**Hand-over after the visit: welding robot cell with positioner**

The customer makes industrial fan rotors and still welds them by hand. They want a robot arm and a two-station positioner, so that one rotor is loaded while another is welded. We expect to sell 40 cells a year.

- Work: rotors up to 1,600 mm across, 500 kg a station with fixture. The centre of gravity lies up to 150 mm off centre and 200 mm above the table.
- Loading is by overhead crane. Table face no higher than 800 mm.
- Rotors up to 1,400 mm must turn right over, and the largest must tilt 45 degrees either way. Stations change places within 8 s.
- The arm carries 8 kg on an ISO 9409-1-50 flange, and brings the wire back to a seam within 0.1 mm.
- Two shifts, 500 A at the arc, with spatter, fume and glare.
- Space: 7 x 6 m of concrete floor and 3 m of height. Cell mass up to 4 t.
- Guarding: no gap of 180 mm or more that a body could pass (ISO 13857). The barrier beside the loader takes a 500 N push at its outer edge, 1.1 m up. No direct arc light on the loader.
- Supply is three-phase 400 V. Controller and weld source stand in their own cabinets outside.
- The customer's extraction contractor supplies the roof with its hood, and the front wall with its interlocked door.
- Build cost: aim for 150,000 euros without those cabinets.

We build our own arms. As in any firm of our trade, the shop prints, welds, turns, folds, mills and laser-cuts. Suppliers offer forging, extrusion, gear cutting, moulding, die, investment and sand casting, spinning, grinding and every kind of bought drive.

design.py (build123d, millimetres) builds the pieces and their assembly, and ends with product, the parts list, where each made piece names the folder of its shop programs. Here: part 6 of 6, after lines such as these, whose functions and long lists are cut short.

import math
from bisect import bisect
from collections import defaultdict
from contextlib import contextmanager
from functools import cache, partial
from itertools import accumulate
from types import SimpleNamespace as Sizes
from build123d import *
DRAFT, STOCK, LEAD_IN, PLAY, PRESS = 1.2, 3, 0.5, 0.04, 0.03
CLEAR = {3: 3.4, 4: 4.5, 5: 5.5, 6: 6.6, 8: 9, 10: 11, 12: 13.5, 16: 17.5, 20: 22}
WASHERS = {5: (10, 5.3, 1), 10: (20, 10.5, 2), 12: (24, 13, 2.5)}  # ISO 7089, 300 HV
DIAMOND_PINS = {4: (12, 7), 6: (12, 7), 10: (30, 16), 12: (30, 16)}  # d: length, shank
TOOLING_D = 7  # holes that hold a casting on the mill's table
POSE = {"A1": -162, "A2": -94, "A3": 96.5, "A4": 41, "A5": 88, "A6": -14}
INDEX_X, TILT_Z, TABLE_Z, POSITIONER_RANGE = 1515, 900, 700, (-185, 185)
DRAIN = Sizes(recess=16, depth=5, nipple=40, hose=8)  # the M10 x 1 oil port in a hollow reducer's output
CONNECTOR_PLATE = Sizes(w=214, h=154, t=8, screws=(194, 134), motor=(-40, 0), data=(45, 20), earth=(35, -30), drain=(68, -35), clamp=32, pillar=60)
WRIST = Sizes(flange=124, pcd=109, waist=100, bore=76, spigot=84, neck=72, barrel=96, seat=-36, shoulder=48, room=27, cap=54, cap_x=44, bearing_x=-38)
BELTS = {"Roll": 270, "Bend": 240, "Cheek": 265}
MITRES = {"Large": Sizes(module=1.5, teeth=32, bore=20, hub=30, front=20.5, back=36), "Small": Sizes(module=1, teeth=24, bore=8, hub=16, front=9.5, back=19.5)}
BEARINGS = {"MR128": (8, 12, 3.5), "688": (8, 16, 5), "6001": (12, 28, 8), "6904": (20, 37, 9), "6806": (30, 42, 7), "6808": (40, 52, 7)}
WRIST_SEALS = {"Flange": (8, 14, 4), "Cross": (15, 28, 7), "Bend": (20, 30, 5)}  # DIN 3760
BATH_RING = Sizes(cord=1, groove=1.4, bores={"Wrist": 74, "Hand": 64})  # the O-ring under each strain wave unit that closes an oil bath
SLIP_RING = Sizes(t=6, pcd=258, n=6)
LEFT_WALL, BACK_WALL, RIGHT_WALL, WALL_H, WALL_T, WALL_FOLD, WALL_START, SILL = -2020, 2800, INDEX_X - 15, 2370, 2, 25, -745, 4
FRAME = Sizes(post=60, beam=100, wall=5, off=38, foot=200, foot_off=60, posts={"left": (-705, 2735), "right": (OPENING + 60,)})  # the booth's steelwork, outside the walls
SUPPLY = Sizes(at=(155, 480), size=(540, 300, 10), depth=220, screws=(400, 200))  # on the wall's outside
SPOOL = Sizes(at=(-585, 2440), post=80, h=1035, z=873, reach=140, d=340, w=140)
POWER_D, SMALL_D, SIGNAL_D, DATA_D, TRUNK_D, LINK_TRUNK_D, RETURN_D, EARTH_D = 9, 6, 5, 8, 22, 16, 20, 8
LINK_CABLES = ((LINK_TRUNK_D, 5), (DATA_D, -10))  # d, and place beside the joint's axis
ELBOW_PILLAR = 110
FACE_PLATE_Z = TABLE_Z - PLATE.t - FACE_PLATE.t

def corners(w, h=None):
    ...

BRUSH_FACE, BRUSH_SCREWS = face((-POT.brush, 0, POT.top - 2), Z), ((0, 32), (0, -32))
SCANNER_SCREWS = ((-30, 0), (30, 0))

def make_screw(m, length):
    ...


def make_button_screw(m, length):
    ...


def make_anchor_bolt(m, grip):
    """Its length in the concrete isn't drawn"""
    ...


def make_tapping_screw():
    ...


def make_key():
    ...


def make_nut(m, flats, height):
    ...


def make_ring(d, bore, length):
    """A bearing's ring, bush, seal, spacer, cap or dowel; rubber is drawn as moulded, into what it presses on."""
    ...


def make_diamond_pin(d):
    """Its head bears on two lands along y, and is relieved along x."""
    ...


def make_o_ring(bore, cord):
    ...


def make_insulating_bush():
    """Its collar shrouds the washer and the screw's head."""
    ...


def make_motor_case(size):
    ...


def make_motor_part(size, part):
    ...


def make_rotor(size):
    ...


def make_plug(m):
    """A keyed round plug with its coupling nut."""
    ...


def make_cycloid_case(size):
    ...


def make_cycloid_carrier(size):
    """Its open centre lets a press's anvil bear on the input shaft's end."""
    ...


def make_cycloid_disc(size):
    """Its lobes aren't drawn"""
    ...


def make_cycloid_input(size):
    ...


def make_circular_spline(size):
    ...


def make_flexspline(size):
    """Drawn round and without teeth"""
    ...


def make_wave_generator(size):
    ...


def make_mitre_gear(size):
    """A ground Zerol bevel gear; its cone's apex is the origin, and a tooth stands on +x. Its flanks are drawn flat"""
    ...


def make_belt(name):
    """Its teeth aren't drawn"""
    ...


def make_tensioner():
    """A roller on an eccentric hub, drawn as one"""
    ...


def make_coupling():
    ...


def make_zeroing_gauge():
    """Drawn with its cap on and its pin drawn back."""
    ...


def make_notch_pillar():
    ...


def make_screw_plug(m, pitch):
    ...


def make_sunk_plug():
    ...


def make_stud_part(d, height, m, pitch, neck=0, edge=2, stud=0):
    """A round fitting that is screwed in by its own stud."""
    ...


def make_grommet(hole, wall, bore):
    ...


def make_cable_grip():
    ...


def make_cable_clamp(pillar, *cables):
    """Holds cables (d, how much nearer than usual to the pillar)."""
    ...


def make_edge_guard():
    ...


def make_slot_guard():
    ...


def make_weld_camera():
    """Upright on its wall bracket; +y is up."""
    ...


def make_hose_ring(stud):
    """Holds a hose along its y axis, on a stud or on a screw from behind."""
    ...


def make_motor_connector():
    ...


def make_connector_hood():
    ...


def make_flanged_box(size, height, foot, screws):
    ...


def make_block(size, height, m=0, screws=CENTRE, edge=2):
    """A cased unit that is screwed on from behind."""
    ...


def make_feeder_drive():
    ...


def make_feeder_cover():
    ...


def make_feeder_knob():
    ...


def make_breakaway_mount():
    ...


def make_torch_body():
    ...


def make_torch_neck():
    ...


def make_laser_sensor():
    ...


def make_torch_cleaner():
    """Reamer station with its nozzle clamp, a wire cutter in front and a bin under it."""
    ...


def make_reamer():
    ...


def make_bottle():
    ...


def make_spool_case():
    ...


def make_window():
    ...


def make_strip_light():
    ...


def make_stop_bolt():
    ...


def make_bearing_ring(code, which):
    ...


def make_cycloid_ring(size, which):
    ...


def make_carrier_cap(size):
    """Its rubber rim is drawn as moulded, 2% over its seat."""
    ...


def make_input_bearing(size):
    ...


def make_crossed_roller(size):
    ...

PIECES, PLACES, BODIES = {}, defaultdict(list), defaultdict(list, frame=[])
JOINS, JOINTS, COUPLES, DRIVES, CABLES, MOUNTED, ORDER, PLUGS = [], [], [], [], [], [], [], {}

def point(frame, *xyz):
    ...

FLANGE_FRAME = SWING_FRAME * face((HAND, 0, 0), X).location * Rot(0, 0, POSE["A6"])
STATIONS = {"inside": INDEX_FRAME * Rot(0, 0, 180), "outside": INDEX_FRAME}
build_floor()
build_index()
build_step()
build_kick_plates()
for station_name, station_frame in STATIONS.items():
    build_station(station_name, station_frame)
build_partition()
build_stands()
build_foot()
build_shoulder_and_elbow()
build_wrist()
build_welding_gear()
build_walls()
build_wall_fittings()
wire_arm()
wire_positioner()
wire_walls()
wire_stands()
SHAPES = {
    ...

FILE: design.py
    "Main reducer input shaft": lambda: make_cycloid_input("Main"),
    "Main reducer case": lambda: make_cycloid_case("Main"),
    "Main reducer disc": lambda: make_cycloid_disc("Main"),
    "Main reducer bearing": lambda: make_cycloid_ring("Main", "bearing"),
    "Main reducer seal": lambda: make_cycloid_ring("Main", "seal"),
    "O-ring 195x2.5": lambda: make_o_ring(195, 2.5),
    "Brush holder": lambda: make_flanged_box((36, 46, 4), 50, (36, 82, 10), BRUSH_SCREWS),
    "Brush": lambda: make_block((24, 36), FACE_PLATE_Z - SLIP_RING.t - BRUSH_FACE.origin.Z - 50, edge=1),
    "Insulating bush": make_insulating_bush,
    "Stop bolt": make_stop_bolt,
    "Anchor bolt M12 for 12": lambda: make_anchor_bolt(12, 12),
    "Torch cleaner": make_torch_cleaner,
    "Reamer": make_reamer,
    "Bottle": make_bottle,
    "Tip sensor": lambda: make_stud_part(22, 100, 12, 1),
    "Anchor bolt M12 for 6": lambda: make_anchor_bolt(12, 6),
    "Spool case": make_spool_case,
    "Wire spool": lambda: make_ring(300, 52, SPOOL.w - 48),
    "Cable clamp 22": lambda: make_cable_clamp(CONNECTOR_PLATE.pillar, (TRUNK_D, 0)),
    "Cable clamp 8": lambda: make_cable_clamp(CONNECTOR_PLATE.pillar, (DATA_D, 0)),
    "Harness clamp": lambda: make_cable_clamp(ELBOW_PILLAR, (LINK_TRUNK_D, 0), (DATA_D, LINK_CABLES[1][1] - LINK_CABLES[0][1])),
    "Motor connector": make_motor_connector,
    "Connector hood": make_connector_hood,
    "Data connector": lambda: make_stud_part(28, 50, 20, 1),
    "Zeroing gauge": make_zeroing_gauge,
    "Notch pillar": make_notch_pillar,
    "Drain nipple": lambda: make_stud_part(14, DRAIN.nipple, 10, 1),
    "Drain tap": lambda: make_stud_part(18, 24, 10, 1, stud=20),
    "Column splitter": lambda: make_stud_part(60, 110, 8, 1.25),
    "Grommet 12x3x5": lambda: make_grommet(12, 3, 5),
    "Grommet 12x3x8": lambda: make_grommet(12, 3, 8),
    "Wide washer M6": lambda: make_ring(18, 6.4, 1.6),
    "Carrier cap": lambda: make_carrier_cap("Main"),
    "Elbow carrier cap": lambda: make_carrier_cap("Elbow"),
    "Oil plug M18": lambda: make_screw_plug(18, 1.5),
    "Elbow reducer carrier": lambda: make_cycloid_carrier("Elbow"),
    "Elbow reducer input shaft": lambda: make_cycloid_input("Elbow"),
    "Elbow reducer case": lambda: make_cycloid_case("Elbow"),
    "Elbow reducer disc": lambda: make_cycloid_disc("Elbow"),
    "Elbow reducer bearing": lambda: make_cycloid_ring("Elbow", "bearing"),
    "Elbow reducer seal": lambda: make_cycloid_ring("Elbow", "seal"),
    "O-ring 115x2.5": lambda: make_o_ring(115, 2.5),
    "Elbow motor stator": lambda: make_motor_part("Elbow", "stator"),
    "Elbow motor rotor": lambda: make_rotor("Elbow"),
    "Elbow motor case": lambda: make_motor_case("Elbow"),
    "Elbow motor bearing": lambda: make_motor_part("Elbow", "front"),
    "Elbow motor brake": lambda: make_motor_part("Elbow", "brake"),
    "Elbow motor resolver": lambda: make_motor_part("Elbow", "resolver"),
    "O-ring 90x2.5": lambda: make_o_ring(90, 2.5),
    "Arm splitter": lambda: make_stud_part(50, 52, 8, 1.25, 4),
    "Cable grip": make_cable_grip,
    "Hose ring": lambda: make_hose_ring(True),
    "Wrist reducer wave generator": lambda: make_wave_generator("Wrist"),
    "Wrist reducer flexspline": lambda: make_flexspline("Wrist"),
    "Wrist reducer circular spline": lambda: make_circular_spline("Wrist"),
    "Wrist reducer bearing": lambda: make_crossed_roller("Wrist"),
    "Wrist reducer input bearing": lambda: make_input_bearing("Wrist"),
    "Roll reducer wave generator": lambda: make_wave_generator("Roll"),
    "Roll reducer flexspline": lambda: make_flexspline("Roll"),
    "Roll reducer circular spline": lambda: make_circular_spline("Roll"),
    "Roll reducer bearing": lambda: make_crossed_roller("Roll"),
    "Roll reducer input bearing": lambda: make_input_bearing("Roll"),
    **{f"O-ring {bore}x{BATH_RING.cord}": partial(make_o_ring, bore, BATH_RING.cord) for bore in BATH_RING.bores.values()},
    "Key": make_key,
    "Tensioner": make_tensioner,
    **{f"Bearing {code} {which} ring": partial(make_bearing_ring, code, which) for code in BEARINGS for which in ("inner", "outer")},
    **{f"{name} shaft seal": partial(make_ring, d + 0.3, bore - 0.6, width) for name, (bore, d, width) in WRIST_SEALS.items()},
    "Damping ring": lambda: make_ring(14.2, 11.9, 3.5),
    "Gear shim": lambda: make_ring(25, 20, -WRIST.bearing_x - MITRES["Large"].back),
    "Small gear shim": lambda: make_ring(10, 8, MITRES["Large"].front - MITRES["Small"].back),
    "Large mitre gear": lambda: make_mitre_gear("Large"),
    "Small mitre gear": lambda: make_mitre_gear("Small"),
    "Sealing cap": lambda: make_ring(WRIST.cap + 1.2, 0, 6),
    "Hand reducer wave generator": lambda: make_wave_generator("Hand"),
    "Hand reducer flexspline": lambda: make_flexspline("Hand"),
    "Hand reducer circular spline": lambda: make_circular_spline("Hand"),
    "Hand reducer bearing": lambda: make_crossed_roller("Hand"),
    "Hand reducer input bearing": lambda: make_input_bearing("Hand"),
    "Guide washer": lambda: make_ring(36, 10, 1),
    **{f"{name} belt": partial(make_belt, name) for name in BELTS},
    "Wrist motor stator": lambda: make_motor_part("Wrist", "stator"),
    "Wrist motor rotor": lambda: make_rotor("Wrist"),
    "Wrist motor case": lambda: make_motor_case("Wrist"),
    "Wrist motor bearing": lambda: make_motor_part("Wrist", "front"),
    "Wrist motor brake": lambda: make_motor_part("Wrist", "brake"),
    "Wrist motor resolver": lambda: make_motor_part("Wrist", "resolver"),
    "Plug M17": lambda: make_plug(17),
    "Coupling": make_coupling,
    "Blanking plug": lambda: make_screw_plug(10, 1.5),
    "Sunk oil plug": make_sunk_plug,
    "Hole plug": lambda: make_block(TOOLING_D + 2 * PRESS, 7, edge=0.5),
    "Feeder drive": make_feeder_drive,
    "Feeder cover": make_feeder_cover,
    "Feeder knob": make_feeder_knob,
    "Breakaway mount": make_breakaway_mount,
    "Torch body": make_torch_body,
    "Laser sensor": make_laser_sensor,
    "Torch neck": make_torch_neck,
    "Strip light": make_strip_light,
    "Supply box": lambda: make_block(SUPPLY.size, SUPPLY.depth, 6, tuple(corners(*SUPPLY.screws))),
    "Edge guard": make_edge_guard,
    "Tether knob": lambda: make_block(30, 30, 6, edge=8),
    "Dome camera": lambda: make_stud_part(110, 60, 12, 1.75, edge=40, stud=16),
    "Hose clip": lambda: make_hose_ring(False),
    "Stop button case": lambda: make_block((80, 120, 8), 60, 6),
    "Stop button": lambda: make_block(40, 24, edge=8),
    "Start button": lambda: make_block(28, 16, edge=3),
    "Window": make_window,
    "Rail spacer": lambda: make_ring(14, CLEAR[6], WALL_FOLD - WALL_T),
    "Safety scanner": lambda: make_block((110, 150, 20), 170, 6, SCANNER_SCREWS, 15),
    "Weld camera": make_weld_camera,
    "Slot guard": make_slot_guard,
    "Frame spacer": lambda: make_ring(14, CLEAR[5], FRAME.off),
    "Nut M5": lambda: make_nut(5, 8, 4.7),
    "Button screw M5x8": lambda: make_button_screw(5, 8),
    "Screw M16x65": lambda: make_screw(16, 65),
    "Screw M8x30": lambda: make_screw(8, 30),
    "Screw M8x25": lambda: make_screw(8, 25),
    "Screw M16x45": lambda: make_screw(16, 45),
    "Screw M6x16": lambda: make_screw(6, 16),
    "Screw M12x35": lambda: make_screw(12, 35),
    "Button screw M6x12": lambda: make_button_screw(6, 12),
    "Dowel 12x30": lambda: make_ring(12, 0, 30),
    **{f"Diamond pin {d}": partial(make_diamond_pin, d) for d in DIAMOND_PINS},
    "Black screw M16x65": lambda: make_screw(16, 65),
    "Screw M10x35": lambda: make_screw(10, 35),
    "Screw M20x55": lambda: make_screw(20, 55),
    **{f"Washer M{m}": partial(make_ring, *size) for m, size in WASHERS.items()},
    "Screw M12x50": lambda: make_screw(12, 50),
    "Screw M12x30": lambda: make_screw(12, 30),
    "Nut M12": lambda: make_nut(12, 18, 10.8),
    "Button screw M8x16": lambda: make_button_screw(8, 16),
    "Nut M6": lambda: make_nut(6, 10, 5.2),
    "Screw M8x20": lambda: make_screw(8, 20),
    "Screw M8x16": lambda: make_screw(8, 16),
    "Nut M8": lambda: make_nut(8, 13, 6.8),
    "Button screw M8x20": lambda: make_button_screw(8, 20),
    "Screw M20x50": lambda: make_screw(20, 50),
    "Button screw M6x16": lambda: make_button_screw(6, 16),
    "Screw M4x12": lambda: make_screw(4, 12),
    "Button screw M8x12": lambda: make_button_screw(8, 12),
    "Tapping screw": make_tapping_screw,
    "Screw M8x35": lambda: make_screw(8, 35),
    "Button screw M5x12": lambda: make_button_screw(5, 12),
    "Screw M5x20": lambda: make_screw(5, 20),
    "Screw M6x20": lambda: make_screw(6, 20),
    "Dowel 6x16": lambda: make_ring(6, 0, 16),
    "Screw M5x16": lambda: make_screw(5, 16),
    "Screw M6x45": lambda: make_screw(6, 45),
    "Screw M4x10": lambda: make_screw(4, 10),
    "Screw M12x40": lambda: make_screw(12, 40),
    "Screw M4x20": lambda: make_screw(4, 20),
    "Dowel 4x12": lambda: make_ring(4, 0, 12),
    "Screw M5x60": lambda: make_screw(5, 60),
    "Anchor bolt M8 for 2": lambda: make_anchor_bolt(8, 2),
    "Button screw M6x35": lambda: make_button_screw(6, 35),
    "Button screw M5x45": lambda: make_button_screw(5, 45),
    "Button screw M6x65": lambda: make_button_screw(6, 65),
}


def threads(shape):
    return [{"male": f.male, "d": f.d, "pitch": f.pitch, "from": point(f.plane.location, x, y, 0), "to": point(f.plane.location, x, y, -f.depth)}
            for f in shape.features if f.kind == "tap" for x, y in f.at]


def arm_at(*angles):
    return dict(zip(POSE, angles))


if __name__ == "__main__":
    piece = {name: build() for name, build in SHAPES.items()}
    assembly = Compound(children=[
        *[place * piece["Long beam"] for place in PLACES["Long beam"]],  # Long beam
        *[place * piece["Short beam"] for place in PLACES["Short beam"]],  # Short beam
        *[place * piece["Cross beam"] for place in PLACES["Cross beam"]],  # Cross beam
        *[place * piece["Duct"] for place in PLACES["Duct"]],  # Duct
        *[place * piece["Splice plate"] for place in PLACES["Splice plate"]],  # Splice plate
        *[place * piece["Gusset"] for place in PLACES["Gusset"]],  # Gusset
        *[place * piece["Pedestal foot"] for place in PLACES["Pedestal foot"]],  # Pedestal foot
        *[place * piece["Pedestal tube"] for place in PLACES["Pedestal tube"]],  # Pedestal tube
        *[place * piece["Pedestal top"] for place in PLACES["Pedestal top"]],  # Pedestal top
        *[place * piece["Housing floor"] for place in PLACES["Housing floor"]],  # Housing floor
        *[place * piece["Bulkhead"] for place in PLACES["Bulkhead"]],  # Bulkhead
        *[place * piece["Front housing shell"] for place in PLACES["Front housing shell"]],  # Front housing shell
        *[place * piece["Tilt pad"] for place in PLACES["Tilt pad"]],  # Tilt pad
        *[place * piece["Rear housing shell"] for place in PLACES["Rear housing shell"]],  # Rear housing shell
        *[place * piece["Housing rim"] for place in PLACES["Housing rim"]],  # Housing rim
        *[place * piece["Main centre wheel"] for place in PLACES["Main centre wheel"]],  # Main centre wheel
        *[place * piece["Cable sleeve"] for place in PLACES["Cable sleeve"]],  # Cable sleeve
        *[place * piece["Gear cup"] for place in PLACES["Gear cup"]],  # Gear cup
        *[place * piece["Main pinion"] for place in PLACES["Main pinion"]],  # Main pinion
        *[place * piece["Long gauge bracket"] for place in PLACES["Long gauge bracket"]],  # Long gauge bracket
        *[place * piece["Index base"] for place in PLACES["Index base"]],  # Index base
        *[place * piece["Step cover"] for place in PLACES["Step cover"]],  # Step cover
        *[place * piece["Kick plate"] for place in PLACES["Kick plate"]],  # Kick plate
        *[place * piece["Tilt ring"] for place in PLACES["Tilt ring"]],  # Tilt ring
        *[place * piece["Crank"] for place in PLACES["Crank"]],  # Crank
        *[place * piece["Crank cover"] for place in PLACES["Crank cover"]],  # Crank cover
        *[place * piece["Spacer"] for place in PLACES["Spacer"]],  # Spacer
        *[place * piece["Turn housing"] for place in PLACES["Turn housing"]],  # Turn housing
        *[place * piece["Short gauge bracket"] for place in PLACES["Short gauge bracket"]],  # Short gauge bracket
        *[place * piece["Insulating disc"] for place in PLACES["Insulating disc"]],  # Insulating disc
        *[place * piece["Table hub"] for place in PLACES["Table hub"]],  # Table hub
        *[place * piece["Face plate"] for place in PLACES["Face plate"]],  # Face plate
        *[place * piece["Slip ring"] for place in PLACES["Slip ring"]],  # Slip ring
        *[place * piece["Fixture plate"] for place in PLACES["Fixture plate"]],  # Fixture plate
        *[place * piece["Vented lid"] for place in PLACES["Vented lid"]],  # Vented lid
        *[place * piece["Partition angle"] for place in PLACES["Partition angle"]],  # Partition angle
        *[place * piece["Inner partition"] for place in PLACES["Inner partition"]],  # Inner partition
        *[place * piece["Outer partition"] for place in PLACES["Outer partition"]],  # Outer partition
        *[place * piece["Partition arm"] for place in PLACES["Partition arm"]],  # Partition arm
        *[place * piece["Partition foot"] for place in PLACES["Partition foot"]],  # Partition foot
        *[place * piece["Middle partition"] for place in PLACES["Middle partition"]],  # Middle partition
        *[place * piece["Partition filler"] for place in PLACES["Partition filler"]],  # Partition filler
        *[place * piece["Cleaner foot"] for place in PLACES["Cleaner foot"]],  # Cleaner foot
        *[place * piece["Cleaner post"] for place in PLACES["Cleaner post"]],  # Cleaner post
        *[place * piece["Cleaner strut"] for place in PLACES["Cleaner strut"]],  # Cleaner strut
        *[place * piece["Cleaner head"] for place in PLACES["Cleaner head"]],  # Cleaner head
        *[place * piece["Bottle holder"] for place in PLACES["Bottle holder"]],  # Bottle holder
        *[place * piece["Gauge foot"] for place in PLACES["Gauge foot"]],  # Gauge foot
        *[place * piece["Gauge post"] for place in PLACES["Gauge post"]],  # Gauge post
        *[place * piece["Gauge head"] for place in PLACES["Gauge head"]],  # Gauge head
        *[place * piece["Gauge shelf"] for place in PLACES["Gauge shelf"]],  # Gauge shelf
        *[place * piece["Shelf plate"] for place in PLACES["Shelf plate"]],  # Shelf plate
        *[place * piece["Spool post"] for place in PLACES["Spool post"]],  # Spool post
        *[place * piece["Spool foot"] for place in PLACES["Spool foot"]],  # Spool foot
        *[place * piece["Spool arm"] for place in PLACES["Spool arm"]],  # Spool arm
        *[place * piece["Rotating column"] for place in PLACES["Rotating column"]],  # Rotating column
        *[place * piece["Base"] for place in PLACES["Base"]],  # Base
        *[place * piece["Connector plate"] for place in PLACES["Connector plate"]],  # Connector plate
        *[place * piece["Resolver box"] for place in PLACES["Resolver box"]],  # Resolver box
        *[place * piece["Resolver board"] for place in PLACES["Resolver board"]],  # Resolver board
        *[place * piece["Resolver lid"] for place in PLACES["Resolver lid"]],  # Resolver lid
        *[place * piece["Link arm"] for place in PLACES["Link arm"]],  # Link arm
        *[place * piece["Arm housing"] for place in PLACES["Arm housing"]],  # Arm housing
        *[place * piece["Elbow centre wheel"] for place in PLACES["Elbow centre wheel"]],  # Elbow centre wheel
        *[place * piece["Elbow pinion"] for place in PLACES["Elbow pinion"]],  # Elbow pinion
        *[place * piece["Shoulder cover"] for place in PLACES["Shoulder cover"]],  # Shoulder cover
        *[place * piece["Elbow cover"] for place in PLACES["Elbow cover"]],  # Elbow cover
        *[place * piece["Roll gear housing"] for place in PLACES["Roll gear housing"]],  # Roll gear housing
        *[place * piece["Roll shaft"] for place in PLACES["Roll shaft"]],  # Roll shaft
        *[place * piece["Roll pulley"] for place in PLACES["Roll pulley"]],  # Roll pulley
        *[place * piece["Wrist tube"] for place in PLACES["Wrist tube"]],  # Wrist tube
        *[place * piece["Wrist head"] for place in PLACES["Wrist head"]],  # Wrist head
        *[place * piece["Bend shaft"] for place in PLACES["Bend shaft"]],  # Bend shaft
        *[place * piece["Flange shaft"] for place in PLACES["Flange shaft"]],  # Flange shaft
        *[place * piece["Bend input shaft"] for place in PLACES["Bend input shaft"]],  # Bend input shaft
        *[place * piece["Cross shaft"] for place in PLACES["Cross shaft"]],  # Cross shaft
        *[place * piece["Swing frame"] for place in PLACES["Swing frame"]],  # Swing frame
        *[place * piece["Drive cheek"] for place in PLACES["Drive cheek"]],  # Drive cheek
        *[place * piece["Flange input shaft"] for place in PLACES["Flange input shaft"]],  # Flange input shaft
        *[place * piece["Cheek pulley"] for place in PLACES["Cheek pulley"]],  # Cheek pulley
        *[place * piece["Belt cover"] for place in PLACES["Belt cover"]],  # Belt cover
        *[place * piece["Tool flange"] for place in PLACES["Tool flange"]],  # Tool flange
        *[place * piece["Motor plate"] for place in PLACES["Motor plate"]],  # Motor plate
        *[place * piece["Motor pulley"] for place in PLACES["Motor pulley"]],  # Motor pulley
        *[place * piece["Bend pulley"] for place in PLACES["Bend pulley"]],  # Bend pulley
        *[place * piece["Motor bell"] for place in PLACES["Motor bell"]],  # Motor bell
        *[place * piece["Feeder bracket"] for place in PLACES["Feeder bracket"]],  # Feeder bracket
        *[place * piece["Torch holder"] for place in PLACES["Torch holder"]],  # Torch holder
        *[place * piece["Torch clamp"] for place in PLACES["Torch clamp"]],  # Torch clamp
        *[place * piece["Laser bracket"] for place in PLACES["Laser bracket"]],  # Laser bracket
        *[place * piece["Frame foot"] for place in PLACES["Frame foot"]],  # Frame foot
        *[place * piece["Frame post"] for place in PLACES["Frame post"]],  # Frame post
        *[place * piece["Wall beam"] for place in PLACES["Wall beam"]],  # Wall beam
        *[place * piece["Near post"] for place in PLACES["Near post"]],  # Near post
        *[place * piece["Control panel"] for place in PLACES["Control panel"]],  # Control panel
        *[place * piece["Lintel block"] for place in PLACES["Lintel block"]],  # Lintel block
        *[place * piece["Lintel"] for place in PLACES["Lintel"]],  # Lintel
        *[place * piece["Short floor rail"] for place in PLACES["Short floor rail"]],  # Short floor rail
        *[place * piece["Left floor rail"] for place in PLACES["Left floor rail"]],  # Left floor rail
        *[place * piece["Corner floor rail"] for place in PLACES["Corner floor rail"]],  # Corner floor rail
        *[place * piece["Back floor rail"] for place in PLACES["Back floor rail"]],  # Back floor rail
        *[place * piece["End floor rail"] for place in PLACES["End floor rail"]],  # End floor rail
        *[place * piece["Jamb rail"] for place in PLACES["Jamb rail"]],  # Jamb rail
        *[place * piece["Corner panel"] for place in PLACES["Corner panel"]],  # Corner panel
        *[place * piece["Camera panel"] for place in PLACES["Camera panel"]],  # Camera panel
        *[place * piece["Wall panel"] for place in PLACES["Wall panel"]],  # Wall panel
        *[place * piece["Service panel"] for place in PLACES["Service panel"]],  # Service panel
        *[place * piece["Narrow wall panel"] for place in PLACES["Narrow wall panel"]],  # Narrow wall panel
        *[place * piece["Window panel"] for place in PLACES["Window panel"]],  # Window panel
        *[place * piece["End panel"] for place in PLACES["End panel"]],  # End panel
        *[place * piece["First wall panel"] for place in PLACES["First wall panel"]],  # First wall panel
        *[place * piece["Entry panel"] for place in PLACES["Entry panel"]],  # Entry panel
        *[place * piece["Lamp panel"] for place in PLACES["Lamp panel"]],  # Lamp panel
        *[place * piece["Wide wall panel"] for place in PLACES["Wide wall panel"]],  # Wide wall panel
        *[place * piece["Hose panel"] for place in PLACES["Hose panel"]],  # Hose panel
        *[place * piece["Last wall panel"] for place in PLACES["Last wall panel"]],  # Last wall panel
        *[place * piece["Jamb"] for place in PLACES["Jamb"]],  # Jamb
        *[place * piece["Near header"] for place in PLACES["Near header"]],  # Near header
        *[place * piece["Middle header"] for place in PLACES["Middle header"]],  # Middle header
        *[place * piece["Far header"] for place in PLACES["Far header"]],  # Far header
        *[place * piece["Valance"] for place in PLACES["Valance"]],  # Valance
        *[place * piece["Wall pocket"] for place in PLACES["Wall pocket"]],  # Wall pocket
        *[place * piece["Wall rail"] for place in PLACES["Wall rail"]],  # Wall rail
        *[place * piece["Rail branch"] for place in PLACES["Rail branch"]],  # Rail branch
        *[place * piece["Branch cover"] for place in PLACES["Branch cover"]],  # Branch cover
        *[place * piece["Anchor bolt M12 for 5"] for place in PLACES["Anchor bolt M12 for 5"]],  # Anchor bolt M12 for 5
        *[place * piece["Hole cap"] for place in PLACES["Hole cap"]],  # Hole cap
        *[place * piece["Grommet 50x5x40"] for place in PLACES["Grommet 50x5x40"]],  # Grommet 50x5x40
        *[place * piece["Button screw M5x8"] for place in PLACES["Button screw M5x8"]],  # Button screw M5x8
        *[place * piece["Anchor bolt M20 for 20"] for place in PLACES["Anchor bolt M20 for 20"]],  # Anchor bolt M20 for 20
        *[place * piece["Heavy reducer carrier"] for place in PLACES["Heavy reducer carrier"]],  # Heavy reducer carrier
        *[place * piece["Heavy reducer input shaft"] for place in PLACES["Heavy reducer input shaft"]],  # Heavy reducer input shaft
        *[place * piece["Heavy reducer case"] for place in PLACES["Heavy reducer case"]],  # Heavy reducer case
        *[place * piece["Heavy reducer disc"] for place in PLACES["Heavy reducer disc"]],  # Heavy reducer disc
        *[place * piece["Heavy reducer bearing"] for place in PLACES["Heavy reducer bearing"]],  # Heavy reducer bearing
        *[place * piece["Heavy reducer seal"] for place in PLACES["Heavy reducer seal"]],  # Heavy reducer seal
        *[place * piece["Drain nipple"] for place in PLACES["Drain nipple"]],  # Drain nipple

        *[place * piece["O-ring 290x5"] for place in PLACES["O-ring 290x5"]],  # O-ring 290x5
        *[place * piece["Screw M16x65"] for place in PLACES["Screw M16x65"]],  # Screw M16x65
        *[place * piece["Shaft seal"] for place in PLACES["Shaft seal"]],  # Shaft seal
        *[place * piece["Oil plug M10"] for place in PLACES["Oil plug M10"]],  # Oil plug M10
        *[place * piece["Screw M8x30"] for place in PLACES["Screw M8x30"]],  # Screw M8x30
        *[place * piece["Main motor stator"] for place in PLACES["Main motor stator"]],  # Main motor stator
        *[place * piece["Main motor rotor"] for place in PLACES["Main motor rotor"]],  # Main motor rotor
        *[place * piece["Main motor case"] for place in PLACES["Main motor case"]],  # Main motor case
        *[place * piece["Main motor bearing"] for place in PLACES["Main motor bearing"]],  # Main motor bearing
        *[place * piece["Main motor brake"] for place in PLACES["Main motor brake"]],  # Main motor brake
        *[place * piece["Main motor resolver"] for place in PLACES["Main motor resolver"]],  # Main motor resolver
        *[place * piece["O-ring 105x2.5"] for place in PLACES["O-ring 105x2.5"]],  # O-ring 105x2.5
        *[place * piece["Screw M8x25"] for place in PLACES["Screw M8x25"]],  # Screw M8x25
        *[place * piece["Plug M23"] for place in PLACES["Plug M23"]],  # Plug M23
        *[place * piece["Button screw M6x16"] for place in PLACES["Button screw M6x16"]],  # Button screw M6x16
        *[place * piece["Zeroing gauge"] for place in PLACES["Zeroing gauge"]],  # Zeroing gauge
        *[place * piece["Notch pillar"] for place in PLACES["Notch pillar"]],  # Notch pillar
        *[place * piece["Drain tap"] for place in PLACES["Drain tap"]],  # Drain tap
        *[place * piece["Screw M16x45"] for place in PLACES["Screw M16x45"]],  # Screw M16x45
        *[place * piece["Anchor bolt M20 for 28"] for place in PLACES["Anchor bolt M20 for 28"]],  # Anchor bolt M20 for 28
        *[place * piece["Junction box"] for place in PLACES["Junction box"]],  # Junction box
        *[place * piece["Screw M6x16"] for place in PLACES["Screw M6x16"]],  # Screw M6x16
        *[place * piece["Anchor bolt M12 for 4"] for place in PLACES["Anchor bolt M12 for 4"]],  # Anchor bolt M12 for 4
        *[place * piece["Dowel 12x30"] for place in PLACES["Dowel 12x30"]],  # Dowel 12x30
        *[place * piece["Screw M12x35"] for place in PLACES["Screw M12x35"]],  # Screw M12x35
        *[place * piece["Button screw M6x12"] for place in PLACES["Button screw M6x12"]],  # Button screw M6x12
        *[place * piece["Diamond pin 12"] for place in PLACES["Diamond pin 12"]],  # Diamond pin 12
        *[place * piece["Black screw M16x65"] for place in PLACES["Black screw M16x65"]],  # Black screw M16x65
        *[place * piece["Grommet 24x12x20"] for place in PLACES["Grommet 24x12x20"]],  # Grommet 24x12x20
        *[place * piece["Main reducer carrier"] for place in PLACES["Main reducer carrier"]],  # Main reducer carrier
        *[place * piece["Main reducer input shaft"] for place in PLACES["Main reducer input shaft"]],  # Main reducer input shaft
        *[place * piece["Main reducer case"] for place in PLACES["Main reducer case"]],  # Main reducer case
        *[place * piece["Main reducer disc"] for place in PLACES["Main reducer disc"]],  # Main reducer disc
        *[place * piece["Main reducer bearing"] for place in PLACES["Main reducer bearing"]],  # Main reducer bearing
        *[place * piece["Main reducer seal"] for place in PLACES["Main reducer seal"]],  # Main reducer seal
        *[place * piece["O-ring 195x2.5"] for place in PLACES["O-ring 195x2.5"]],  # O-ring 195x2.5
        *[place * piece["Screw M10x35"] for place in PLACES["Screw M10x35"]],  # Screw M10x35
        *[place * piece["Screw M20x55"] for place in PLACES["Screw M20x55"]],  # Screw M20x55
        *[place * piece["Brush holder"] for place in PLACES["Brush holder"]],  # Brush holder
        *[place * piece["Brush"] for place in PLACES["Brush"]],  # Brush
        *[place * piece["Insulating bush"] for place in PLACES["Insulating bush"]],  # Insulating bush
        *[place * piece["Washer M12"] for place in PLACES["Washer M12"]],  # Washer M12
        *[place * piece["Screw M12x50"] for place in PLACES["Screw M12x50"]],  # Screw M12x50
        *[place * piece["Button screw M5x12"] for place in PLACES["Button screw M5x12"]],  # Button screw M5x12
        *[place * piece["Screw M12x30"] for place in PLACES["Screw M12x30"]],  # Screw M12x30
        *[place * piece["Stop bolt"] for place in PLACES["Stop bolt"]],  # Stop bolt
        *[place * piece["Nut M12"] for place in PLACES["Nut M12"]],  # Nut M12
        *[place * piece["Button screw M8x16"] for place in PLACES["Button screw M8x16"]],  # Button screw M8x16
        *[place * piece["Nut M6"] for place in PLACES["Nut M6"]],  # Nut M6
        *[place * piece["Screw M8x20"] for place in PLACES["Screw M8x20"]],  # Screw M8x20
        *[place * piece["Screw M8x16"] for place in PLACES["Screw M8x16"]],  # Screw M8x16
        *[place * piece["Nut M8"] for place in PLACES["Nut M8"]],  # Nut M8
        *[place * piece["Anchor bolt M12 for 12"] for place in PLACES["Anchor bolt M12 for 12"]],  # Anchor bolt M12 for 12
        *[place * piece["Torch cleaner"] for place in PLACES["Torch cleaner"]],  # Torch cleaner
        *[place * piece["Reamer"] for place in PLACES["Reamer"]],  # Reamer
        *[place * piece["Bottle"] for place in PLACES["Bottle"]],  # Bottle
        *[place * piece["Tip sensor"] for place in PLACES["Tip sensor"]],  # Tip sensor
        *[place * piece["Anchor bolt M12 for 6"] for place in PLACES["Anchor bolt M12 for 6"]],  # Anchor bolt M12 for 6
        *[place * piece["Button screw M8x20"] for place in PLACES["Button screw M8x20"]],  # Button screw M8x20
        *[place * piece["Spool case"] for place in PLACES["Spool case"]],  # Spool case
        *[place * piece["Wire spool"] for place in PLACES["Wire spool"]],  # Wire spool
        *[place * piece["Screw M20x50"] for place in PLACES["Screw M20x50"]],  # Screw M20x50
        *[place * piece["Cable clamp 22"] for place in PLACES["Cable clamp 22"]],  # Cable clamp 22
        *[place * piece["Cable clamp 8"] for place in PLACES["Cable clamp 8"]],  # Cable clamp 8
        *[place * piece["Motor connector"] for place in PLACES["Motor connector"]],  # Motor connector
        *[place * piece["Screw M4x10"] for place in PLACES["Screw M4x10"]],  # Screw M4x10
        *[place * piece["Connector hood"] for place in PLACES["Connector hood"]],  # Connector hood
        *[place * piece["Data connector"] for place in PLACES["Data connector"]],  # Data connector
        *[place * piece["Button screw M8x12"] for place in PLACES["Button screw M8x12"]],  # Button screw M8x12
        *[place * piece["Column splitter"] for place in PLACES["Column splitter"]],  # Column splitter
        *[place * piece["Grommet 12x3x5"] for place in PLACES["Grommet 12x3x5"]],  # Grommet 12x3x5
        *[place * piece["Grommet 12x3x8"] for place in PLACES["Grommet 12x3x8"]],  # Grommet 12x3x8
        *[place * piece["Wide washer M6"] for place in PLACES["Wide washer M6"]],  # Wide washer M6
        *[place * piece["Tapping screw"] for place in PLACES["Tapping screw"]],  # Tapping screw
        *[place * piece["Carrier cap"] for place in PLACES["Carrier cap"]],  # Carrier cap
        *[place * piece["Elbow carrier cap"] for place in PLACES["Elbow carrier cap"]],  # Elbow carrier cap
        *[place * piece["Oil plug M18"] for place in PLACES["Oil plug M18"]],  # Oil plug M18
        *[place * piece["Diamond pin 10"] for place in PLACES["Diamond pin 10"]],  # Diamond pin 10
        *[place * piece["Screw M12x40"] for place in PLACES["Screw M12x40"]],  # Screw M12x40
        *[place * piece["Elbow reducer carrier"] for place in PLACES["Elbow reducer carrier"]],  # Elbow reducer carrier
        *[place * piece["Elbow reducer input shaft"] for place in PLACES["Elbow reducer input shaft"]],  # Elbow reducer input shaft
        *[place * piece["Elbow reducer case"] for place in PLACES["Elbow reducer case"]],  # Elbow reducer case
        *[place * piece["Elbow reducer disc"] for place in PLACES["Elbow reducer disc"]],  # Elbow reducer disc
        *[place * piece["Elbow reducer bearing"] for place in PLACES["Elbow reducer bearing"]],  # Elbow reducer bearing
        *[place * piece["Elbow reducer seal"] for place in PLACES["Elbow reducer seal"]],  # Elbow reducer seal
        *[place * piece["O-ring 115x2.5"] for place in PLACES["O-ring 115x2.5"]],  # O-ring 115x2.5
        *[place * piece["Screw M8x35"] for place in PLACES["Screw M8x35"]],  # Screw M8x35
        *[place * piece["Washer M10"] for place in PLACES["Washer M10"]],  # Washer M10
        *[place * piece["Elbow motor stator"] for place in PLACES["Elbow motor stator"]],  # Elbow motor stator
        *[place * piece["Elbow motor rotor"] for place in PLACES["Elbow motor rotor"]],  # Elbow motor rotor
        *[place * piece["Elbow motor case"] for place in PLACES["Elbow motor case"]],  # Elbow motor case
        *[place * piece["Elbow motor bearing"] for place in PLACES["Elbow motor bearing"]],  # Elbow motor bearing
        *[place * piece["Elbow motor brake"] for place in PLACES["Elbow motor brake"]],  # Elbow motor brake
        *[place * piece["Elbow motor resolver"] for place in PLACES["Elbow motor resolver"]],  # Elbow motor resolver
        *[place * piece["O-ring 90x2.5"] for place in PLACES["O-ring 90x2.5"]],  # O-ring 90x2.5
        *[place * piece["Hole plug"] for place in PLACES["Hole plug"]],  # Hole plug
        *[place * piece["Arm splitter"] for place in PLACES["Arm splitter"]],  # Arm splitter
        *[place * piece["Harness clamp"] for place in PLACES["Harness clamp"]],  # Harness clamp
        *[place * piece["Cable grip"] for place in PLACES["Cable grip"]],  # Cable grip
        *[place * piece["Hose ring"] for place in PLACES["Hose ring"]],  # Hose ring
        *[place * piece["Roll reducer wave generator"] for place in PLACES["Roll reducer wave generator"]],  # Roll reducer wave generator
        *[place * piece["Roll reducer flexspline"] for place in PLACES["Roll reducer flexspline"]],  # Roll reducer flexspline
        *[place * piece["Roll reducer circular spline"] for place in PLACES["Roll reducer circular spline"]],  # Roll reducer circular spline
        *[place * piece["Roll reducer bearing"] for place in PLACES["Roll reducer bearing"]],  # Roll reducer bearing
        *[place * piece["Roll reducer input bearing"] for place in PLACES["Roll reducer input bearing"]],  # Roll reducer input bearing
        *[place * piece["Screw M4x20"] for place in PLACES["Screw M4x20"]],  # Screw M4x20
        *[place * piece["Bearing 6806 inner ring"] for place in PLACES["Bearing 6806 inner ring"]],  # Bearing 6806 inner ring
        *[place * piece["Bearing 6806 outer ring"] for place in PLACES["Bearing 6806 outer ring"]],  # Bearing 6806 outer ring
        *[place * piece["Key"] for place in PLACES["Key"]],  # Key
        *[place * piece["Bearing 6904 inner ring"] for place in PLACES["Bearing 6904 inner ring"]],  # Bearing 6904 inner ring
        *[place * piece["Bearing 6904 outer ring"] for place in PLACES["Bearing 6904 outer ring"]],  # Bearing 6904 outer ring
        *[place * piece["Screw M6x20"] for place in PLACES["Screw M6x20"]],  # Screw M6x20
        *[place * piece["Bend shaft seal"] for place in PLACES["Bend shaft seal"]],  # Bend shaft seal
        *[place * piece["Gear shim"] for place in PLACES["Gear shim"]],  # Gear shim
        *[place * piece["Large mitre gear"] for place in PLACES["Large mitre gear"]],  # Large mitre gear
        *[place * piece["Bearing MR128 inner ring"] for place in PLACES["Bearing MR128 inner ring"]],  # Bearing MR128 inner ring
        *[place * piece["Bearing MR128 outer ring"] for place in PLACES["Bearing MR128 outer ring"]],  # Bearing MR128 outer ring
        *[place * piece["Damping ring"] for place in PLACES["Damping ring"]],  # Damping ring
        *[place * piece["Flange shaft seal"] for place in PLACES["Flange shaft seal"]],  # Flange shaft seal
        *[place * piece["Bearing 688 inner ring"] for place in PLACES["Bearing 688 inner ring"]],  # Bearing 688 inner ring
        *[place * piece["Bearing 688 outer ring"] for place in PLACES["Bearing 688 outer ring"]],  # Bearing 688 outer ring
        *[place * piece["Small gear shim"] for place in PLACES["Small gear shim"]],  # Small gear shim
        *[place * piece["Small mitre gear"] for place in PLACES["Small mitre gear"]],  # Small mitre gear
        *[place * piece["Sealing cap"] for place in PLACES["Sealing cap"]],  # Sealing cap
        *[place * piece["Wrist reducer wave generator"] for place in PLACES["Wrist reducer wave generator"]],  # Wrist reducer wave generator
        *[place * piece["Wrist reducer flexspline"] for place in PLACES["Wrist reducer flexspline"]],  # Wrist reducer flexspline
        *[place * piece["Wrist reducer circular spline"] for place in PLACES["Wrist reducer circular spline"]],  # Wrist reducer circular spline
        *[place * piece["Wrist reducer bearing"] for place in PLACES["Wrist reducer bearing"]],  # Wrist reducer bearing
        *[place * piece["Wrist reducer input bearing"] for place in PLACES["Wrist reducer input bearing"]],  # Wrist reducer input bearing
        *[place * piece["O-ring 74x1"] for place in PLACES["O-ring 74x1"]],  # O-ring 74x1
        *[place * piece["Cross shaft seal"] for place in PLACES["Cross shaft seal"]],  # Cross shaft seal
        *[place * piece["Bearing 6001 inner ring"] for place in PLACES["Bearing 6001 inner ring"]],  # Bearing 6001 inner ring
        *[place * piece["Bearing 6001 outer ring"] for place in PLACES["Bearing 6001 outer ring"]],  # Bearing 6001 outer ring
        *[place * piece["Bearing 6808 inner ring"] for place in PLACES["Bearing 6808 inner ring"]],  # Bearing 6808 inner ring
        *[place * piece["Bearing 6808 outer ring"] for place in PLACES["Bearing 6808 outer ring"]],  # Bearing 6808 outer ring
        *[place * piece["Dowel 6x16"] for place in PLACES["Dowel 6x16"]],  # Dowel 6x16
        *[place * piece["Sunk oil plug"] for place in PLACES["Sunk oil plug"]],  # Sunk oil plug
        *[place * piece["Screw M5x16"] for place in PLACES["Screw M5x16"]],  # Screw M5x16
        *[place * piece["Hand reducer wave generator"] for place in PLACES["Hand reducer wave generator"]],  # Hand reducer wave generator
        *[place * piece["Hand reducer flexspline"] for place in PLACES["Hand reducer flexspline"]],  # Hand reducer flexspline
        *[place * piece["Hand reducer circular spline"] for place in PLACES["Hand reducer circular spline"]],  # Hand reducer circular spline
        *[place * piece["Hand reducer bearing"] for place in PLACES["Hand reducer bearing"]],  # Hand reducer bearing
        *[place * piece["Hand reducer input bearing"] for place in PLACES["Hand reducer input bearing"]],  # Hand reducer input bearing
        *[place * piece["O-ring 64x1"] for place in PLACES["O-ring 64x1"]],  # O-ring 64x1
        *[place * piece["Guide washer"] for place in PLACES["Guide washer"]],  # Guide washer
        *[place * piece["Cheek belt"] for place in PLACES["Cheek belt"]],  # Cheek belt
        *[place * piece["Tensioner"] for place in PLACES["Tensioner"]],  # Tensioner
        *[place * piece["Screw M5x20"] for place in PLACES["Screw M5x20"]],  # Screw M5x20
        *[place * piece["Screw M4x12"] for place in PLACES["Screw M4x12"]],  # Screw M4x12
        *[place * piece["Roll belt"] for place in PLACES["Roll belt"]],  # Roll belt
        *[place * piece["Wrist motor stator"] for place in PLACES["Wrist motor stator"]],  # Wrist motor stator
        *[place * piece["Wrist motor rotor"] for place in PLACES["Wrist motor rotor"]],  # Wrist motor rotor
        *[place * piece["Wrist motor case"] for place in PLACES["Wrist motor case"]],  # Wrist motor case
        *[place * piece["Wrist motor bearing"] for place in PLACES["Wrist motor bearing"]],  # Wrist motor bearing
        *[place * piece["Wrist motor brake"] for place in PLACES["Wrist motor brake"]],  # Wrist motor brake
        *[place * piece["Wrist motor resolver"] for place in PLACES["Wrist motor resolver"]],  # Wrist motor resolver
        *[place * piece["Plug M17"] for place in PLACES["Plug M17"]],  # Plug M17
        *[place * piece["Washer M5"] for place in PLACES["Washer M5"]],  # Washer M5
        *[place * piece["Bend belt"] for place in PLACES["Bend belt"]],  # Bend belt
        *[place * piece["Dowel 4x12"] for place in PLACES["Dowel 4x12"]],  # Dowel 4x12
        *[place * piece["Diamond pin 4"] for place in PLACES["Diamond pin 4"]],  # Diamond pin 4
        *[place * piece["Screw M5x60"] for place in PLACES["Screw M5x60"]],  # Screw M5x60
        *[place * piece["Coupling"] for place in PLACES["Coupling"]],  # Coupling
        *[place * piece["Blanking plug"] for place in PLACES["Blanking plug"]],  # Blanking plug
        *[place * piece["Feeder drive"] for place in PLACES["Feeder drive"]],  # Feeder drive
        *[place * piece["Feeder cover"] for place in PLACES["Feeder cover"]],  # Feeder cover
        *[place * piece["Feeder knob"] for place in PLACES["Feeder knob"]],  # Feeder knob
        *[place * piece["Diamond pin 6"] for place in PLACES["Diamond pin 6"]],  # Diamond pin 6
        *[place * piece["Breakaway mount"] for place in PLACES["Breakaway mount"]],  # Breakaway mount
        *[place * piece["Torch body"] for place in PLACES["Torch body"]],  # Torch body
        *[place * piece["Screw M6x45"] for place in PLACES["Screw M6x45"]],  # Screw M6x45
        *[place * piece["Laser sensor"] for place in PLACES["Laser sensor"]],  # Laser sensor
        *[place * piece["Torch neck"] for place in PLACES["Torch neck"]],  # Torch neck
        *[place * piece["Frame spacer"] for place in PLACES["Frame spacer"]],  # Frame spacer
        *[place * piece["Anchor bolt M8 for 2"] for place in PLACES["Anchor bolt M8 for 2"]],  # Anchor bolt M8 for 2
        *[place * piece["Rail spacer"] for place in PLACES["Rail spacer"]],  # Rail spacer
        *[place * piece["Button screw M6x35"] for place in PLACES["Button screw M6x35"]],  # Button screw M6x35
        *[place * piece["Slot guard"] for place in PLACES["Slot guard"]],  # Slot guard
        *[place * piece["Button screw M5x45"] for place in PLACES["Button screw M5x45"]],  # Button screw M5x45
        *[place * piece["Nut M5"] for place in PLACES["Nut M5"]],  # Nut M5
        *[place * piece["Hose clip"] for place in PLACES["Hose clip"]],  # Hose clip
        *[place * piece["Strip light"] for place in PLACES["Strip light"]],  # Strip light
        *[place * piece["Supply box"] for place in PLACES["Supply box"]],  # Supply box
        *[place * piece["Edge guard"] for place in PLACES["Edge guard"]],  # Edge guard
        *[place * piece["Tether knob"] for place in PLACES["Tether knob"]],  # Tether knob
        *[place * piece["Dome camera"] for place in PLACES["Dome camera"]],  # Dome camera
        *[place * piece["Weld camera"] for place in PLACES["Weld camera"]],  # Weld camera
        *[place * piece["Stop button case"] for place in PLACES["Stop button case"]],  # Stop button case
        *[place * piece["Stop button"] for place in PLACES["Stop button"]],  # Stop button
        *[place * piece["Start button"] for place in PLACES["Start button"]],  # Start button
        *[place * piece["Safety scanner"] for place in PLACES["Safety scanner"]],  # Safety scanner
        *[place * piece["Window"] for place in PLACES["Window"]],  # Window
        *[place * piece["Button screw M6x65"] for place in PLACES["Button screw M6x65"]],  # Button screw M6x65
    ])

    product = {
        "name": "Arc welding robot cell with two-station positioner",
        "yearly": 40,
        "pieces": {name: {**entry, **({"threads": found} if (found := threads(piece[name])) else {})} for name, entry in PIECES.items()},
        "bodies": dict(BODIES),
        "joins": JOINS,  # glue is an anaerobic retaining compound in round seats
        "joints": sorted(JOINTS, key=lambda joint: "range" not in joint),
        "couples": COUPLES,
        "drives": DRIVES,
        "tools": [{"on": "Tool flange-1", "at": point(FLANGE_FRAME), "payload_kg": 8},
                  *({"on": f"Fixture plate-{k}", "at": point(station, INDEX_X, 0, TABLE_Z), "payload_kg": 500} for k, station in enumerate(STATIONS.values(), 1))],
        # The controller and the weld source stand in cabinets of their own, and plug into the supply box behind the left wall. Their rails:
        #   3 x 400 V 25 A mains, rectified to a 600 V link for eleven servo drivers; 24 V 20 A for brakes, boards, sensors and valves;
        #   weld source, 14 to 39 V 500 A, and from it 42 V 4 A for the feeder; 230 V 1 A for the two lights; air at 6 bar.
        # The arm's trunk, 22 across and screened, has 6 x 1.5 mm2 for A1 and A2 on the connector's 40 A poles, 12 x 0.75 for A3 to A6 on its 16 A poles,
        #   12 x 0.5 for the brakes and 2 x 0.5 for the thermal protectors on its 10 A poles, and earth: 32 of 42 poles.
        # A1, A2 (8 A, 24 A peak): 40 A drivers; motor cable, base connector, trunk through the A1 sleeve, column splitter, M23 plugs.
        # A3 (4 A, 12 A peak), A4 to A6 (1.5 A, 5 A peak): 20 A drivers; 23 cores, 16 across, go on through the link arm to the arm splitter, M23 and M17 plugs.
        # Index, two tilts, two turns (8 A, 24 A peak): 40 A drivers; trunk in the floor beam, index sleeve, junction box (41 A), M23 plugs;
        #   the turn motors' leads go on through the tilt sleeves and cranks.
        # Brakes (24 V, 1 A or less): each driver's brake output, on two cores of its motor's lead. Thermal protectors: in series, to one input for the arm and one for the positioner.
        # Resolvers: the arm's six go to the resolver board, the positioner's five to the junction box; each of these has a data cable, which also brings its 24 V.
        # Feeder, torch, breakaway switch and laser sensor: hose pack from the wall; the weld current returns by slip ring, three brushes and return cables of 120 mm2.
        # Torch cleaner and tip sensors: 24 V outputs and inputs, by duct and beams. Cameras: 24 V, along the walls' outside.
        # Three stop buttons, in the chamber and on both sides of the loading opening, and the switch of the door that is left off: two channels each to the safety
        #   controller, which drops the main contactor and all brakes.
        # Two scanners: a safety input of their own, which takes the torque off the index and the station on the loading side, and brakes them,
        #   while arm and other station weld on. An acknowledge button on either side frees them again.
        # Earth: a core in each motor lead, and leads of their own to base, column, turn units, long beam, left wall, back wall and the near and middle headers;
        #   the other beams and panels, the frames and the jambs are bonded to these by their bolts.
        "cables": CABLES,
        "order": ORDER,
        "show": [
            {"move": {**arm_at(89, 7, 19, -50, -75, 92), "tilt inside": -25, "turn inside": 180, "reamer": 1440}, "seconds": 1.7},
            {"move": arm_at(90, 6, 31, -50, -87, 91), "seconds": 0.4},
            {"move": arm_at(102, 11, 26, -25, -86, 63), "seconds": 0.7, "steady": True},
            {"move": arm_at(112, 19, 16, 0, -81, 33), "seconds": 0.7, "steady": True},
            {"move": arm_at(106, 18, 3, 0, -57, 21), "seconds": 0.3},
            {"move": {**arm_at(0, 0, 0, 0, 0, 0), "tilt inside": 0, "turn inside": -90}, "seconds": 1.4},
            {"move": {"index": 180}, "seconds": 2},
            {"move": {"tilt outside": -25, "turn outside": 90}, "seconds": 0.8},
        ],
        "stands": False,
        "mounted": MOUNTED,  # beams, feet, bases and floor rails, with the anchors that hold them to the hall's floor
        "carries": [{"on": [f"Fixture plate-{k}"], "newtons": 4900} for k in (1, 2)],
        "spec": {"grams": 3000000, "volts": 400, "mates": [["Tool flange-1", "PCD 50"]]},
    }
